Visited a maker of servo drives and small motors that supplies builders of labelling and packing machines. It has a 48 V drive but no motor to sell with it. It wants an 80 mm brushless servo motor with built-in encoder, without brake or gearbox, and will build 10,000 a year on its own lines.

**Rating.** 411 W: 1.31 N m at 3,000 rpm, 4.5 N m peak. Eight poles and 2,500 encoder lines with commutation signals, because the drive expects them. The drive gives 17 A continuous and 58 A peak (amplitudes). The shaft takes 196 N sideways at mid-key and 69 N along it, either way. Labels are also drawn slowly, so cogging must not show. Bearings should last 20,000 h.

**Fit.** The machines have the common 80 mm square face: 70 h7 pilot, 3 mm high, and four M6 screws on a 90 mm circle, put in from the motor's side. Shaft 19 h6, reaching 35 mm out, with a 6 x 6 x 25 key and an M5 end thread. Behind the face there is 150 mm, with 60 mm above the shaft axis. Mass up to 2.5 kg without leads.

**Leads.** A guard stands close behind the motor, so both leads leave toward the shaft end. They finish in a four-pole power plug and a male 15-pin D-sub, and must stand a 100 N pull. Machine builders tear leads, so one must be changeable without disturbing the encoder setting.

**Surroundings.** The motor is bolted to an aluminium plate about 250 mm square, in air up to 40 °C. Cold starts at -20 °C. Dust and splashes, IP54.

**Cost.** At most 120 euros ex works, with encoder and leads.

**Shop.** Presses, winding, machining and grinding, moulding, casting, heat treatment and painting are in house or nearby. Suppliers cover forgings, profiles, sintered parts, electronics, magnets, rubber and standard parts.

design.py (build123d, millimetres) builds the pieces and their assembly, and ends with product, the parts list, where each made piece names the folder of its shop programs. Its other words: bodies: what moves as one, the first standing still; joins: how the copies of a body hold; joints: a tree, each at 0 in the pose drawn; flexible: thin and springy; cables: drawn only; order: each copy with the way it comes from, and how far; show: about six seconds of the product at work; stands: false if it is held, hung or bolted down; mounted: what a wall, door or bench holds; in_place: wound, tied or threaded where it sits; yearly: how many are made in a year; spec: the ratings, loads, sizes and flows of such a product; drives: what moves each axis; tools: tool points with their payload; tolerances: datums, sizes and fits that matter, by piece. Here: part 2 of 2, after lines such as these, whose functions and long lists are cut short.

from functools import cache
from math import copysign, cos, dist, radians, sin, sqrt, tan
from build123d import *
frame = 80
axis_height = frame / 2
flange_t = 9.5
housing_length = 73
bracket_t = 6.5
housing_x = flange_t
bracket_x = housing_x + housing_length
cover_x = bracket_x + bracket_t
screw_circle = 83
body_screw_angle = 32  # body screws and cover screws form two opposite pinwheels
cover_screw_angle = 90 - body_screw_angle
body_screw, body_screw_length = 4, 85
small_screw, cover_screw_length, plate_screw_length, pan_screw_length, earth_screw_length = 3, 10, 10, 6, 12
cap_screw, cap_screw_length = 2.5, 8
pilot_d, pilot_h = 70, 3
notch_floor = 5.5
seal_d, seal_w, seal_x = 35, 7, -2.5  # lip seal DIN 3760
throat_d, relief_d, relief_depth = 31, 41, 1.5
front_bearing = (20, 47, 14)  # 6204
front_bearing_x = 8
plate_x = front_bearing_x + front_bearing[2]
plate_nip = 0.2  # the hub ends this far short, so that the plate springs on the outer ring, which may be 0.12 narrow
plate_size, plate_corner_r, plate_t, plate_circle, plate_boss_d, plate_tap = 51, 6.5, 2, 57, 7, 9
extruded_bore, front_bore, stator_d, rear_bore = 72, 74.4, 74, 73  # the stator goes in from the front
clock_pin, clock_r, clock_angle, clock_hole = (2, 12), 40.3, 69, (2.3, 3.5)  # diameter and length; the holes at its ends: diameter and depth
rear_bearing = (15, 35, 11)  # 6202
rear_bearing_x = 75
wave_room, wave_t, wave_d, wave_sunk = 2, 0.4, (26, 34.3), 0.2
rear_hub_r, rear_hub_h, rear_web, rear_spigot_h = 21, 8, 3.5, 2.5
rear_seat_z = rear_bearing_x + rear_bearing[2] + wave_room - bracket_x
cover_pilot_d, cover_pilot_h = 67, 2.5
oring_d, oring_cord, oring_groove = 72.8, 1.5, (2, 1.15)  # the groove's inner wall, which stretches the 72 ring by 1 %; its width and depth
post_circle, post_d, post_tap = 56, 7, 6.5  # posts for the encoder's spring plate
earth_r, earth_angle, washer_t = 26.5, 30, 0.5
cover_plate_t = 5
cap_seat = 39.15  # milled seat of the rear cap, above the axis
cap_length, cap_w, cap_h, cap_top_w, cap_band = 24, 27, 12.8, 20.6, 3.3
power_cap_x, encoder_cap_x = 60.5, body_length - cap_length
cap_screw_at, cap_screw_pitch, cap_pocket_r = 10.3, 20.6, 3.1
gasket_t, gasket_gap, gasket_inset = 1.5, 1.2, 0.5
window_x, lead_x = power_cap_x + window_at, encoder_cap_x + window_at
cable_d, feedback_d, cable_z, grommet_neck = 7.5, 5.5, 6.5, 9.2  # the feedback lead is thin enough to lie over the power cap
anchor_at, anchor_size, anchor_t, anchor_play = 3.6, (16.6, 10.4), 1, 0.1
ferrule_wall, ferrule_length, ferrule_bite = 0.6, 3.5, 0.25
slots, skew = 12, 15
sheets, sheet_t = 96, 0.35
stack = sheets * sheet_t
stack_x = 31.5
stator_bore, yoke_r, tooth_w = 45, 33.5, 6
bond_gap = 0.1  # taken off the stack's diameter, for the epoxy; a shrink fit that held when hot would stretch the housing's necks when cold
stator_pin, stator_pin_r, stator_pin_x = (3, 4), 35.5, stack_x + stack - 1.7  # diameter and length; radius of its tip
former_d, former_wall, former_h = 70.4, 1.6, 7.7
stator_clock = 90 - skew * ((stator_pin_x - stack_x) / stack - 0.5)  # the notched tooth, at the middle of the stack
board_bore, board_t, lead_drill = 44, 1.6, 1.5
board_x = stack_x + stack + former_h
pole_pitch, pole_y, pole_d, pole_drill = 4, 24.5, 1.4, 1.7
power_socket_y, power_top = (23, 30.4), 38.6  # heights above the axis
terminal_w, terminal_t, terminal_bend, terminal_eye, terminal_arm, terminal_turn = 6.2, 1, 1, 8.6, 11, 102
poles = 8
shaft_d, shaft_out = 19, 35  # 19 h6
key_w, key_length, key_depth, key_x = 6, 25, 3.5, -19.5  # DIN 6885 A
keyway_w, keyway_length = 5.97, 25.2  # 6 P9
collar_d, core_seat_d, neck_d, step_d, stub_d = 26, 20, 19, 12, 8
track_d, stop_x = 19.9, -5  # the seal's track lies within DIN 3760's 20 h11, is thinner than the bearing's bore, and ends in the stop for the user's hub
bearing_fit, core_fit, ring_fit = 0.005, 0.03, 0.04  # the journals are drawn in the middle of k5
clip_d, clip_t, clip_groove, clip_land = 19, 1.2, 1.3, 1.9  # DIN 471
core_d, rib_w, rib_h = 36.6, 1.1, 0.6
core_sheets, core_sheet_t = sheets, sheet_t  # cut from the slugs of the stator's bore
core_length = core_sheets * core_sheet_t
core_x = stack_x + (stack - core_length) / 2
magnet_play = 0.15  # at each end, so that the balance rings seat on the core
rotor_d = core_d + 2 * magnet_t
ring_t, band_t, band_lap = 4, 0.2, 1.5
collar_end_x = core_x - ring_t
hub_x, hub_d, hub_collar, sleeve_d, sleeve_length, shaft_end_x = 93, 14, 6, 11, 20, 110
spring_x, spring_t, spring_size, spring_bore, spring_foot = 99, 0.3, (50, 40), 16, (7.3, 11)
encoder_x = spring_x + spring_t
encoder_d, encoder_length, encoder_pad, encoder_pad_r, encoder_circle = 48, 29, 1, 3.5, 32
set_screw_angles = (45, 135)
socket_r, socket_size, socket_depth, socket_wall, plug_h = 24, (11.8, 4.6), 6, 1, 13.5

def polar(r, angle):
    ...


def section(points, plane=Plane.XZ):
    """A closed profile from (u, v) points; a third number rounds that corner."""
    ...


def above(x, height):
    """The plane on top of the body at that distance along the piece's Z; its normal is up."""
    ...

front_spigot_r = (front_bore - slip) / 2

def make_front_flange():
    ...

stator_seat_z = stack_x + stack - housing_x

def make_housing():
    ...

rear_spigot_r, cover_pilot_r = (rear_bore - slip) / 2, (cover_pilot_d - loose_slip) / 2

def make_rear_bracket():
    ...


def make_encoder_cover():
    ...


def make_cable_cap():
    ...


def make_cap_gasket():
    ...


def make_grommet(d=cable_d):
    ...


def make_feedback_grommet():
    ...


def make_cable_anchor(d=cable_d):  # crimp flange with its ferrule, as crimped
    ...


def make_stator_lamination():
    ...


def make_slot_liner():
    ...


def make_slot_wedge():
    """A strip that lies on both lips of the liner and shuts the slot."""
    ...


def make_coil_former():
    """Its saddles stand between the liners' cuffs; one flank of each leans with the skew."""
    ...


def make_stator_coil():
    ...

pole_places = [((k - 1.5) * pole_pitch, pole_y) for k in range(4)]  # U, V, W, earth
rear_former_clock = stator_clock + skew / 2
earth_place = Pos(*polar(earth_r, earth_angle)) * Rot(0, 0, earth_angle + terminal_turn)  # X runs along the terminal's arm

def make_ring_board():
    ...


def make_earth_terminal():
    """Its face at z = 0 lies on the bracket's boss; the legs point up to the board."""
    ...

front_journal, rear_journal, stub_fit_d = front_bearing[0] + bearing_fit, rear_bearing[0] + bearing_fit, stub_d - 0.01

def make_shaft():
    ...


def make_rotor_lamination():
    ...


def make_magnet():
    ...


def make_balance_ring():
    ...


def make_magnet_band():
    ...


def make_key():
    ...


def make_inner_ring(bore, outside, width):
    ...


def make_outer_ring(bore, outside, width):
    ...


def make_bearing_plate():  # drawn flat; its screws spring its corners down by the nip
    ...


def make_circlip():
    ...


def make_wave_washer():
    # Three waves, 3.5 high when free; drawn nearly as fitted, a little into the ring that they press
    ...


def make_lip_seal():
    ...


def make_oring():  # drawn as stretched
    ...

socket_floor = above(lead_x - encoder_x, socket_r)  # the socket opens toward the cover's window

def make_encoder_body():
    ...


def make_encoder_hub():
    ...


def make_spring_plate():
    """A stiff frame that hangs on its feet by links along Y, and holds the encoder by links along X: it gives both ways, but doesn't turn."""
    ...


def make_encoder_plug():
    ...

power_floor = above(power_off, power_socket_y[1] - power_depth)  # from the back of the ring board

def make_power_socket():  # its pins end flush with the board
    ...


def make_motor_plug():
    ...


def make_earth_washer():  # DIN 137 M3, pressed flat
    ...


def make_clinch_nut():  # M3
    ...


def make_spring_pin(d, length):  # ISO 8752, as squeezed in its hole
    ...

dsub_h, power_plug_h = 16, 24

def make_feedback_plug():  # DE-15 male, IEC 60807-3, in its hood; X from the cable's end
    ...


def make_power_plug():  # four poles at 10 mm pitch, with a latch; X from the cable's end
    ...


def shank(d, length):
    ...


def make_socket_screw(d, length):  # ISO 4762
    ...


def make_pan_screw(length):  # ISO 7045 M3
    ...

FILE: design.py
def make_button_screw():  # ISO 7380 M3
    with BuildPart() as screw:
        with BuildSketch(Plane.XZ):
            with BuildLine():
                Polyline((2.85, 0.25), (2.85, 0), *shank(small_screw, plate_screw_length), (0, 1.65), (1.15, 1.65))
                ThreePointArc((1.15, 1.65), (2.1, 1.1), (2.85, 0.25))
            make_face()
        revolve(axis=Axis.Z)
        with BuildSketch(Plane.XY.offset(1.65)):
            RegularPolygon(1, 6, major_radius=False)
        extrude(amount=-1.05, mode=Mode.SUBTRACT)
    return screw.part


def make_set_screw():  # ISO 4026 M3x3
    with BuildPart() as screw:
        revolve(section([(0, 0), *shank(small_screw, 3)]), Axis.Z)
        with BuildSketch():
            RegularPolygon(0.75, 6, major_radius=False)
        extrude(amount=-1.2, mode=Mode.SUBTRACT)
    return screw.part


# ---------------------------------------------------------------- assembly

def on_axis(x, turn=0):
    """A round piece's place on the shaft's axis."""
    return Plane((x, 0, axis_height), x_dir=(0, 1, 0), z_dir=(1, 0, 0)).location * Rot(0, 0, turn)


def on_circle(x, d, count, first=0):
    return [on_axis(x, first + k * 360 / count) * Pos(d / 2, 0) for k in range(count)]


flip = Rot(180, 0, 0)
power_cap = Pos(power_cap_x, 0, frame + gasket_gap)
encoder_cap = Pos(encoder_cap_x, 0, axis_height + cap_seat + gasket_gap)
caps = (power_cap, encoder_cap)
terminal_place = on_axis(bracket_x - rear_spigot_h) * earth_place * flip
motor_plug_place = on_axis(board_x + board_t) * power_floor.location
encoder_plug_place = on_axis(encoder_x) * socket_floor.location
power_plug_place = Pos(-52, 54, power_plug_h / 2) * Rot(0, 0, 270)
feedback_plug_place = Pos(-21, 52, dsub_h / 2) * Rot(0, 0, 270)

if __name__ == "__main__":
    stator_lamination, rotor_lamination, former, coil = make_stator_lamination(), make_rotor_lamination(), make_coil_former(), make_stator_coil()
    liner, wedge, magnet, balance_ring = make_slot_liner(), make_slot_wedge(), make_magnet(), make_balance_ring()
    cap, gasket = make_cable_cap(), make_cap_gasket()
    long_screw, medium_screw = make_socket_screw(body_screw, body_screw_length), make_socket_screw(small_screw, cover_screw_length)
    short_screw, pan_screw, button_screw, set_screw = make_socket_screw(cap_screw, cap_screw_length), make_pan_screw(pan_screw_length), make_button_screw(), make_set_screw()
    slot_places = on_circle(stack_x, 0, slots, stator_clock - skew / 2 + 180 / slots)
    assembly = Compound(children=[
        on_axis(housing_x) * make_housing(),  # Housing-1
        on_axis(0) * make_front_flange(),  # Front flange-1
        on_axis(bracket_x) * make_rear_bracket(),  # Rear bracket-1
        on_axis(cover_x) * make_encoder_cover(),  # Encoder cover-1
        *[place * flip * long_screw for place in on_circle(notch_floor, screw_circle, 4, body_screw_angle)],  # Body screw
        *[place * medium_screw for place in on_circle(cover_x + cover_plate_t, screw_circle, 4, cover_screw_angle)],  # Cover screw
        on_axis(bracket_x + (bracket_t - clock_pin[1]) / 2, clock_angle) * Pos(clock_r, 0) * make_spring_pin(*clock_pin),  # Clocking pin-1
        Pos(stator_pin_x, 0, axis_height + stator_pin_r) * make_spring_pin(*stator_pin),  # Stator pin-1
        *[place * cap for place in caps],  # Cable cap
        *[place * Pos(0, 0, -gasket_gap) * gasket for place in caps],  # Cap gasket
        power_cap * make_grommet(),  # Grommet-1
        encoder_cap * make_feedback_grommet(),  # Feedback grommet-1
        power_cap * make_cable_anchor(),  # Cable anchor-1
        encoder_cap * make_cable_anchor(feedback_d),  # Feedback anchor-1
        *[place * Pos(cap_screw_at, side * cap_screw_pitch / 2, cap_band) * short_screw for place in caps for side in (-1, 1)],  # Cap screw, thread lock
        *[on_axis(stack_x + k * sheet_t, stator_clock + skew * ((k + 0.5) / sheets - 0.5)) * stator_lamination for k in range(sheets)],  # Stator lamination
        on_axis(stack_x, stator_clock - skew / 2) * flip * former,  # Coil former-1
        on_axis(stack_x + stack, rear_former_clock) * former,  # Coil former-2
        *[place * liner for place in slot_places],  # Slot liner
        *[place * wedge for place in slot_places],  # Slot wedge
        *[place * coil for place in on_circle(stack_x + stack / 2, 0, slots, stator_clock)],  # Stator coil
        on_axis(board_x) * make_ring_board(),  # Ring board-1
        on_axis(board_x + board_t) * make_power_socket(),  # Power socket-1
        motor_plug_place * make_motor_plug(),  # Motor plug-1
        terminal_place * make_earth_terminal(),  # Earth terminal-1
        terminal_place * Pos(0, 0, terminal_t) * make_clinch_nut(),  # Earth nut-1
        on_axis(cover_x) * earth_place * make_earth_washer(),  # Earth washer-1
        on_axis(cover_x + washer_t) * earth_place * make_pan_screw(earth_screw_length),  # Earth screw-1
        on_axis(0) * make_shaft(),  # Shaft-1
        on_axis(0) * above(key_x, shaft_d / 2 - key_depth).location * make_key(),  # Key-1
        *[on_axis(core_x + k * core_sheet_t) * rotor_lamination for k in range(core_sheets)],  # Rotor lamination
        *[place * magnet for place in on_circle(core_x + magnet_play, 0, poles)],  # Rotor magnet
        *[on_axis(x) * balance_ring for x in (collar_end_x, core_x + core_length)],  # Balance ring
        on_axis(core_x - band_lap) * make_magnet_band(),  # Magnet band-1
        on_axis(front_bearing_x) * make_inner_ring(*front_bearing),  # Front bearing inner ring-1
        on_axis(front_bearing_x) * make_outer_ring(*front_bearing),  # Front bearing outer ring-1
        on_axis(rear_bearing_x) * make_inner_ring(*rear_bearing),  # Rear bearing inner ring-1
        on_axis(rear_bearing_x) * make_outer_ring(*rear_bearing),  # Rear bearing outer ring-1
        on_axis(plate_x, 45) * make_bearing_plate(),  # Bearing plate-1
        *[place * button_screw for place in on_circle(plate_x + plate_t, plate_circle, 4)],  # Plate screw, thread lock
        on_axis(front_bearing_x - clip_t) * make_circlip(),  # Circlip-1
        on_axis(rear_bearing_x + rear_bearing[2] - wave_sunk) * make_wave_washer(),  # Wave washer-1
        on_axis(seal_x) * make_lip_seal(),  # Shaft seal-1
        on_axis(cover_x - oring_groove[1] + oring_cord / 2) * make_oring(),  # Cover O-ring-1
        on_axis(encoder_x) * make_encoder_body(),  # Encoder body-1
        on_axis(hub_x) * make_encoder_hub(),  # Encoder hub-1
        *[on_axis(hub_x + hub_collar / 2, turn) * Pos(hub_d / 2, 0) * Rot(0, 90, 0) * set_screw for turn in set_screw_angles],  # Hub set screw, thread lock
        on_axis(spring_x) * make_spring_plate(),  # Spring plate-1
        *[place * flip * pan_screw for place in on_circle(spring_x, encoder_circle, 2, 90)],  # Encoder screw, thread lock
        *[place * pan_screw for place in on_circle(encoder_x, post_circle, 2)],  # Foot screw, thread lock
        encoder_plug_place * make_encoder_plug(),  # Encoder plug-1
        power_plug_place * make_power_plug(),  # Power plug-1
        feedback_plug_place * make_feedback_plug(),  # Feedback plug-1
    ])


# ---------------------------------------------------------------- product

def copies(name, count):
    return [f"{name}-{k + 1}" for k in range(count)]


def point(place, local, way):
    """A cable's point and heading, given in a piece's coordinates."""
    spot = (place * Pos(*local)).position
    return ["frame", list(spot), list((place * Pos(*(Vector(local) + Vector(way).normalized()))).position - spot)]


def lead(d, finish, *through):
    return {"d": d, "finish": finish, "through": list(through)}


def step(names, way, travel, **more):
    return {"put": [names] if isinstance(names, str) else names, "from": way, "travel": travel, **more}


def tapped(d, pitch, start, end):
    return {"male": False, "d": d, "pitch": pitch, "from": list(start), "to": list(end)}


def fit(d, z, size, runout=None):
    """A round face's class of fit, and how true it runs to the piece's datums."""
    return {"at": [*polar(d / 2, 225), z], "size": size, **({"position": runout} if runout else {})}


def level(r, z, band):
    """A plane face that lies within that band of its place."""
    return {"at": [*polar(r, 225), z], "place": band}


def drawing(seat_r, seat_z, *features):
    """The piece seats on a face and registers on the first of its features."""
    return {"general": "ISO 2768-mK", "datums": [[*polar(seat_r, 180), seat_z], features[0]["at"]], "features": list(features)}


stator_sheets, rotor_sheets = copies("Stator lamination", sheets), copies("Rotor lamination", core_sheets)
coils, liners, wedges = copies("Stator coil", slots), copies("Slot liner", slots), copies("Slot wedge", slots)
magnets = copies("Rotor magnet", poles)
world, front, rear, up, down = Location(), [-1, 0, 0], [1, 0, 0], [0, 0, 1], [0, 0, -1]
jacket_end, wire_core_d = anchor_at + anchor_t + ferrule_length, 2.5
along_skew = {"lead": stack * 360 / skew, "at": [0, 0, axis_height]}
front_k5, rear_k5 = ([round(bore + limit - journal, 3) for limit in limits] for bore, journal, limits in ((front_bearing[0], front_journal, (0.002, 0.011)), (rear_bearing[0], rear_journal, (0.001, 0.009))))
keyway_p9 = [round(key_w + limit - keyway_w, 3) for limit in (-0.042, -0.012)]
paint = "#2b2528 paint"

product = {
    "name": "80 mm BLDC servo motor, 48 V 411 W",
    "yearly": 10000,
    "pieces": {
        "Front flange": {"folder": "front_flange", "material": "aluminium A380", "finish": paint},
        "Housing": {"folder": "housing", "material": "aluminium 6063-T6", "finish": paint},
        "Rear bracket": {"folder": "rear_bracket", "material": "aluminium A380", "finish": paint},
        "Encoder cover": {"folder": "encoder_cover", "material": "aluminium A380", "finish": paint},
        "Cable cap": {"folder": "cable_cap", "material": "PA6-GF30 V0", "finish": "#38353b plastic"},
        "Cap gasket": {"folder": "cap_gasket", "material": "rubber NBR", "finish": "black rubber"},
        "Grommet": {"folder": "grommet", "material": "rubber NBR", "finish": "black rubber"},
        "Feedback grommet": {"folder": "feedback_grommet", "material": "rubber NBR", "finish": "black rubber"},
        "Stator lamination": {"folder": "stator_lamination", "material": "electrical steel M270-35A", "finish": "steel"},
        "Coil former": {"folder": "coil_former", "material": "PBT-GF30 V0", "finish": "#e6dfc8 plastic"},
        "Stator coil": {"folder": "stator_coil", "material": "copper", "finish": "copper", "flexible": True},
        "Ring board": {"folder": "ring_board", "material": "FR4", "finish": "green plastic"},
        "Earth terminal": {"folder": "earth_terminal", "material": "brass C260", "finish": "tin"},
        "Shaft": {"folder": "shaft", "material": "steel C45", "finish": "steel"},
        "Rotor lamination": {"folder": "rotor_lamination", "material": "electrical steel M270-35A", "finish": "steel"},
        "Balance ring": {"folder": "balance_ring", "material": "brass C360", "finish": "brass"},
        "Bearing plate": {"folder": "bearing_plate", "material": "steel C45", "finish": "blackened steel"},
        "Spring plate": {"folder": "spring_plate", "material": "stainless spring steel 301", "finish": "stainless steel", "flexible": True},  # the encoder's torque arm: fitted flat, with no preload
        "Slot liner": {"bought": "slot liner, polyester laminate DMD 0.2 mm, class F", "material": "PET", "finish": "#f2efe4 plastic", "flexible": True, "grams": 0.3},
        "Slot wedge": {"bought": "slot wedge, polyester laminate DMD 0.3 mm, class F", "material": "PET", "finish": "#c8452c plastic", "flexible": True, "grams": 0.05},
        "Rotor magnet": {"bought": "arc magnet NdFeB N42SH 33.3 x 14.8 x 3.5, nickel plated", "material": "neodymium", "finish": "nickel", "grams": 11.6},
        "Magnet band": {"bought": "glass fibre and epoxy banding tape 0.2 mm, class F", "material": "glass fibre", "finish": "#c9b46a plastic", "flexible": True, "grams": 1.9},
        "Front bearing inner ring": {"bought": "deep groove ball bearing 6204-2Z C3, 20 x 47 x 14", "material": "bearing steel 100Cr6", "finish": "steel", "grams": 34},
        "Front bearing outer ring": {"bought": "deep groove ball bearing 6204-2Z C3, 20 x 47 x 14", "material": "bearing steel 100Cr6", "finish": "steel", "grams": 72},
        "Rear bearing inner ring": {"bought": "deep groove ball bearing 6202-2Z C3, 15 x 35 x 11", "material": "bearing steel 100Cr6", "finish": "steel", "grams": 14},
        "Rear bearing outer ring": {"bought": "deep groove ball bearing 6202-2Z C3, 15 x 35 x 11", "material": "bearing steel 100Cr6", "finish": "steel", "grams": 31},
        "Circlip": {"bought": "circlip DIN 471 20 x 1.2", "material": "spring steel", "finish": "blackened steel", "flexible": True, "grams": 1.3},
        "Wave washer": {"bought": "wave washer for bearing 6202, 34.3 x 26 x 0.4, free height 3.5, 90 N at 2.0", "material": "spring steel", "finish": "blackened steel", "flexible": True, "grams": 1.2},
        "Shaft seal": {"bought": "radial shaft seal DIN 3760 AS 20 x 35 x 7 NBR", "material": "rubber NBR", "finish": "black rubber", "grams": 7},
        "Cover O-ring": {"bought": "ORING 72x1.5", "material": "rubber NBR"},
        "Key": {"bought": "parallel key DIN 6885 A 6 x 6 x 25", "material": "steel C45", "finish": "steel", "grams": 6.7},
        "Encoder body": {"bought": "incremental hollow-shaft encoder 48 mm, 2500 lines, ABZ and UVW for 8 poles, 5 V 0.75 W", "material": "aluminium", "finish": "black plastic", "grams": 70, "threads": [
            tapped(small_screw, 0.5, (0, y, 0), (0, y, post_tap)) for y in (-encoder_circle / 2, encoder_circle / 2)]},
        "Encoder hub": {"bought": "incremental hollow-shaft encoder 48 mm, 2500 lines, ABZ and UVW for 8 poles, 5 V 0.75 W", "material": "brass", "finish": "brass", "grams": 10, "threads": [
            tapped(small_screw, 0.5, (*polar(hub_d / 2, a), hub_collar / 2), (*polar(stub_d / 2, a), hub_collar / 2)) for a in set_screw_angles]},
        "Encoder plug": {"bought": "keyed 16-pole crimp plug, two rows at 1.25 mm pitch, 1 A", "material": "PA6", "finish": "white plastic", "grams": 1},
        "Power socket": {"bought": "keyed 4-pole right-angle board socket, 4 mm pitch, 100 V 30 A, 60 A peak, 150 C", "material": "PPS-GF40", "finish": "black plastic", "grams": 2.5},
        "Motor plug": {"bought": "keyed 4-pole crimp plug for 2.5 mm2, 4 mm pitch, 100 V 30 A, 60 A peak, 150 C", "material": "PPS-GF40", "finish": "black plastic", "grams": 3},
        "Cable anchor": {"bought": "crimp flange with hexagon ferrule for 7.5 mm cable, pull 150 N", "material": "brass C260", "finish": "tin", "grams": 1.7},
        "Feedback anchor": {"bought": "crimp flange with hexagon ferrule for 5.5 mm cable", "material": "brass C260", "finish": "tin", "grams": 1.7},
        "Stator pin": {"bought": "spring pin ISO 8752 3 x 4", "material": "spring steel", "finish": "blackened steel", "grams": 0.13},
        "Clocking pin": {"bought": "spring pin ISO 8752 2 x 12", "material": "spring steel", "finish": "blackened steel", "grams": 0.18},
        "Power plug": {"bought": "keyed 4-pole power plug, 600 V 60 A", "material": "PA6", "finish": "black plastic", "grams": 22},
        "Feedback plug": {"bought": "D-sub plug DE-15 male, three rows, with hood", "material": "ABS", "finish": "grey plastic", "grams": 22},
        "Body screw": {"bought": "ISO4762 M4x85", "finish": "blackened steel"},
        "Cover screw": {"bought": "ISO4762 M3x10", "finish": "blackened steel"},
        "Plate screw, thread lock": {"bought": "ISO7380 M3x10", "finish": "blackened steel"},
        "Cap screw, thread lock": {"bought": "ISO4762 M2.5x8", "finish": "blackened steel"},
        "Earth washer": {"bought": "DIN137 M3"},
        "Earth nut": {"bought": "CLINCH M3"},
        "Earth screw": {"bought": "ISO7045 M3x12"},
        "Encoder screw, thread lock": {"bought": "ISO7045 M3x6"},
        "Foot screw, thread lock": {"bought": "ISO7045 M3x6"},
        "Hub set screw, thread lock": {"bought": "ISO4026 M3x3"},
    },
    "bodies": {
        "frame": ["Housing-1"],
        "rotor": ["Shaft-1", "Key-1", *rotor_sheets, *magnets, *copies("Balance ring", 2), "Magnet band-1", "Front bearing inner ring-1", "Rear bearing inner ring-1",
                  "Circlip-1", "Encoder hub-1", *copies("Hub set screw, thread lock", 2)],
    },
    "joins": [
        # Both stacks are bonded by their baking varnish
        *[[a, b, "glue"] for pack in (stator_sheets, rotor_sheets) for a, b in zip(pack, pack[1:])],
        # The stator is bonded into the housing with class F epoxy, cured at 80 C
        *[[sheet, "Housing-1", "glue"] for sheet in stator_sheets],
        ["Stator pin-1", "Housing-1", "press"], ["Clocking pin-1", "Rear bracket-1", "press"],
        *[[sheet, "Shaft-1", "press"] for sheet in rotor_sheets],
        # Impregnating varnish bonds formers, liners, wedges and coils wherever they touch; only some of these pairs are listed
        ["Coil former-1", stator_sheets[0], "glue"], ["Coil former-2", stator_sheets[-1], "glue"],
        *[[liner_name, stator_sheets[sheets // 2], "glue"] for liner_name in liners],
        *[[a, b, "glue"] for a, b in zip(wedges, liners)],
        *[[name, former_name, "glue"] for name in coils for former_name in copies("Coil former", 2)],
        *[[name, "Ring board-1", "solder"] for name in (*coils, "Power socket-1", "Earth terminal-1")],
        ["Earth nut-1", "Earth terminal-1", "press"],
        # The magnets are bonded to the core across all its sheets; no single sheet carries one, so only their band is listed
        *[["Magnet band-1", name, "glue"] for name in (*magnets, *copies("Balance ring", 2))],
        *[[name, "Shaft-1", "press"] for name in (*copies("Balance ring", 2), "Front bearing inner ring-1", "Rear bearing inner ring-1")],
        ["Key-1", "Shaft-1", "press"],
        ["Circlip-1", "Shaft-1", "snap"],
        ["Shaft seal-1", "Front flange-1", "press"],  # its rubber case is sold oversize; drawn size for size
        ["Encoder plug-1", "Encoder body-1", "press"], ["Motor plug-1", "Power socket-1", "press"],  # friction locks
        # Not listed: liquid sealant in both spigot joints of the housing
    ],
    "joints": [{"name": "shaft", "type": "hinge", "on": "frame", "moves": "rotor", "at": [0, 0, axis_height], "axis": front}],
    "drives": [{"joint": "shaft", "by": [coils[0], magnets[0]], "rated": 1.31, "peak": 4.5, "speed": 18000, "brake": False}],
    "tools": [{"on": "Shaft-1", "at": [key_x, 0, axis_height], "payload_kg": 20}],
    # Supply rails, both from the servo drive, which also holds the fuse, the braking resistor and the stop circuit:
    #   48 V, 16.93 A rated and 57.88 A peak (amplitudes; 12 and 41 A rms): power plug, thin-wall cable 4 x 2.5 mm2 with ETFE cores for 150 C, motor plug,
    #     power socket, ring board, 3 x 4 coils in star (0.07 ohm a phase)
    #   Earth: fourth core and pole, ring board, earth terminal, its own screw on the rear bracket
    #   5 V, 0.15 A: D-sub pin 13, cable 14 x 28 AWG, encoder plug; A, B, Z and U, V, W return as six pairs to the drive's feedback input
    "cables": [
        lead(cable_d, "black rubber", point(power_cap, (jacket_end, 0, cable_z), front), point(power_cap, (0, 0, cable_z), front),
             point(world, (42, 5, 97.5), (-0.55, 0.3, 0.78)), point(world, (26, 19, 130), (-0.4, 0.42, 0.81)), point(world, (-4, 49, 145), (-0.7, 0.7, 0)),
             point(world, (-33, 83, 104), (-0.15, 0.24, -0.95)), point(world, (-45, 88, 46), (-0.2, -0.05, -0.98)), point(power_plug_place, (0, 0, 0), rear)),
        lead(feedback_d, "black rubber", point(encoder_cap, (jacket_end, 0, cable_z), front), point(encoder_cap, (0, 0, cable_z), front),
             point(world, (82, 0, 96), (-0.82, 0, 0.57)), point(world, (62, 3, 113), (-0.68, 0.2, 0.7)), point(world, (25, 40, 138), (-0.65, 0.76, 0)),
             point(world, (-4, 77, 100), (0, 0.32, -0.95)), point(world, (-9, 86, 42), (-0.26, -0.05, -0.96)), point(feedback_plug_place, (0, 0, 0), rear)),
        # The upper two cores of the jacket go to the outer poles
        *[lead(wire_core_d, colour, point(power_cap, (jacket_end, copysign(wire_core_d / 2, y), cable_z + copysign(wire_core_d / 2, abs(y) - pole_pitch)), rear),
               point(world, (window_x, y, axis_height + power_top), down))
          for colour, (y, _) in zip(("yellow plastic", "green plastic", "blue plastic", "#9fc41c plastic"), pole_places)],
        # The 14 feedback cores as one bundle
        lead(3.5, "grey plastic", point(encoder_cap, (jacket_end, 0, cable_z), rear), point(encoder_plug_place, (0, 0, plug_h), down)),
    ],
    # Each lead comes made up, with its grommet, its anchor and both plugs, and goes in last, under its cap
    "order": [
        {"group": "earth terminal", "steps": [
            {"put": ["Earth terminal-1"]},
            step("Earth nut-1", front, 10)]},
        {"group": "board", "steps": [
            {"put": ["Ring board-1"]},
            step("Power socket-1", rear, 10),
            step("@earth terminal", rear, 10)]},
        {"group": "stator", "steps": [
            {"put": [stator_sheets[0]]},
            *[step(sheet, rear, 5) for sheet in stator_sheets[1:]],
            step("Coil former-1", front, 10),
            step("Coil former-2", rear, 10),
            step(liners, rear, stack + former_h + 3, **along_skew),
            {"put": coils, "in_place": "wound"},
            step(wedges, rear, stack + former_h + 3, **along_skew),
            step("@board", rear, 10)]},
        {"group": "rotor core", "steps": [
            {"put": [rotor_sheets[0]]},
            *[step(sheet, rear, 5) for sheet in rotor_sheets[1:]]]},
        {"group": "rotor", "steps": [
            {"put": ["Shaft-1"]},
            step("Balance ring-1", rear, 80),
            step("@rotor core", rear, 80),
            *[step(name, [0, *polar(1, k * 360 / poles)], 10) for k, name in enumerate(magnets)],
            step("Balance ring-2", rear, 50),
            {"put": ["Magnet band-1"], "in_place": "wound"},
            step(["Rear bearing inner ring-1", "Rear bearing outer ring-1"], rear, 40)]},
        {"group": "drive end", "steps": [
            {"put": ["Front flange-1"]},
            step(["Front bearing inner ring-1", "Front bearing outer ring-1"], rear, 20),
            step("Bearing plate-1", rear, 10),
            step(copies("Plate screw, thread lock", 4), rear, 15),
            step("@rotor", rear, 65),
            step("Circlip-1", front, 50),
            step("Shaft seal-1", front, 45)]},
        {"group": "bracket", "steps": [
            {"put": ["Rear bracket-1"]},
            step("Clocking pin-1", rear, 15),
            step("Wave washer-1", front, 15)]},
        {"group": "encoder", "steps": [
            {"put": ["Encoder body-1", "Encoder hub-1"]},
            step("Spring plate-1", front, 10),
            step(copies("Encoder screw, thread lock", 2), front, 15)]},
        {"put": ["Housing-1"]},
        step("Stator pin-1", up, 10),
        {"put": ["@stator"], "path": [[-5, 0, 0], [-70, 0, 0]], **along_skew},  # its notch is screwed onto the pin, up to the shoulder
        step("@drive end", front, 105),
        step("@bracket", rear, 40),
        step(copies("Body screw", 4), front, 95),
        step("Earth washer-1", rear, 25),
        step("Earth screw-1", rear, 35),
        step("@encoder", rear, 25),
        step(copies("Foot screw, thread lock", 2), rear, 35),
        *[step(name, [0, *polar(1, angle)], 10) for name, angle in zip(copies("Hub set screw, thread lock", 2), set_screw_angles)],
        step("Cover O-ring-1", rear, 45),
        step("Encoder cover-1", rear, 45),
        step(copies("Cover screw", 4), rear, 45),
        step(copies("Cap gasket", 2), up, 10),
        step(["Motor plug-1", "Cable anchor-1"], up, 25),
        step("Grommet-1", up, 25),
        step(["Encoder plug-1", "Feedback anchor-1"], up, 25),
        step("Feedback grommet-1", up, 25),
        step(copies("Cable cap", 2), up, 20),
        step(copies("Cap screw, thread lock", 4), up, 20),
        step("Key-1", up, 10),
        step(["Power plug-1", "Feedback plug-1"], [0, 1, 0], 50),
    ],
    "show": [{"move": {"shaft": 90}, "seconds": 1}, {"move": {"shaft": -90}, "seconds": 1}, {"move": {"shaft": 1080}, "seconds": 3, "steady": True}, {"move": {"shaft": 720}, "seconds": 1.5}],
    "tolerances": {
        # The lengths that set the wave washer's room are held to 0.05 or closer
        "Front flange": drawing(frame / 2 - 2, 0, fit(pilot_d, -pilot_h / 2, "h7"), fit(front_bearing[1], plate_x - 4, "H7", 0.03), fit(2 * front_spigot_r, flange_t + 1, "js7", 0.03),
                                fit(seal_d, seal_x + seal_w / 2, "H8", 0.05),
                                level(plate_circle / 2 - 3, plate_x - plate_nip, 0.02), level(relief_d / 2 + 1, front_bearing_x, 0.02), level(frame / 2, flange_t, 0.03)),
        "Housing": drawing(frame / 2 - 1.5, 0, fit(front_bore, 2, "JS7"), fit(stator_d, stator_seat_z - 2, "JS7", 0.03), fit(rear_bore, housing_length - 1.5, "JS7", 0.03),
                           level(rear_bore / 2 + 1.2, housing_length, 0.05), level((rear_bore + stator_d) / 4, stator_seat_z, 0.05)),
        "Rear bracket": drawing(frame / 2 - 1, 0, fit(2 * rear_spigot_r, -1, "js7"), fit(rear_bearing[1], -2, "H7", 0.03), fit(2 * cover_pilot_r, bracket_t + 1, "js8", 0.05),
                                level(rear_bearing[1] / 2 - 2, rear_seat_z, 0.05), level(rear_spigot_r - 1.5, -rear_spigot_h, 0.05)),
        "Encoder cover": drawing(frame / 2 - 2, 0, fit(cover_pilot_d, cover_pilot_h, "H8")),
        "Shaft": drawing(collar_d / 2 - 1.5, plate_x, fit(front_journal, plate_x - 4, front_k5), fit(rear_journal, rear_bearing_x + 4, rear_k5, 0.01), fit(shaft_d, key_x, "h6", 0.02),
                         {**fit(track_d, seal_x + seal_w / 2, "h7", 0.02), "ra": 0.4}, fit(core_seat_d, core_x + core_length / 2, "js6", 0.02), fit(stub_fit_d, hub_x + hub_collar, "js6", 0.01),
                         {"at": [0, shaft_d / 2 - key_depth / 2, key_x - keyway_length / 2], "size": keyway_p9},
                         level(neck_d / 2 - 1, rear_bearing_x, 0.05)),
        "Balance ring": drawing(rotor_d / 2 - 2, 0, fit(core_seat_d - ring_fit, ring_t / 2, "JS7")),
        "Rotor lamination": drawing(core_d / 2 - 2, 0, fit(core_seat_d - core_fit, core_sheet_t / 2, "JS7")),  # asks for a carbide lamination die
        "Stator lamination": drawing(yoke_r - 2, 0, fit(stator_d - bond_gap, sheet_t / 2, [-0.045, 0.045])),
    },
    "stands": False,
    "mounted": ["Front flange-1"],
    "spec": {
        "grams": 2100, "volts": 48, "watts": 411, "rpm": 3000,
        "mates": [["Front flange-1", "PCD 90"], ["Shaft-1", "M5"]],
        "loads": [{"on": "Shaft-1", "newtons": 196, "way": [0, 0, -1], "at": [key_x, 0, axis_height]},
                  {"on": "Shaft-1", "newtons": 69, "way": rear, "at": [-shaft_out, 0, axis_height]},
                  {"joint": "shaft", "newton_metres": 4.5}],
    },
}
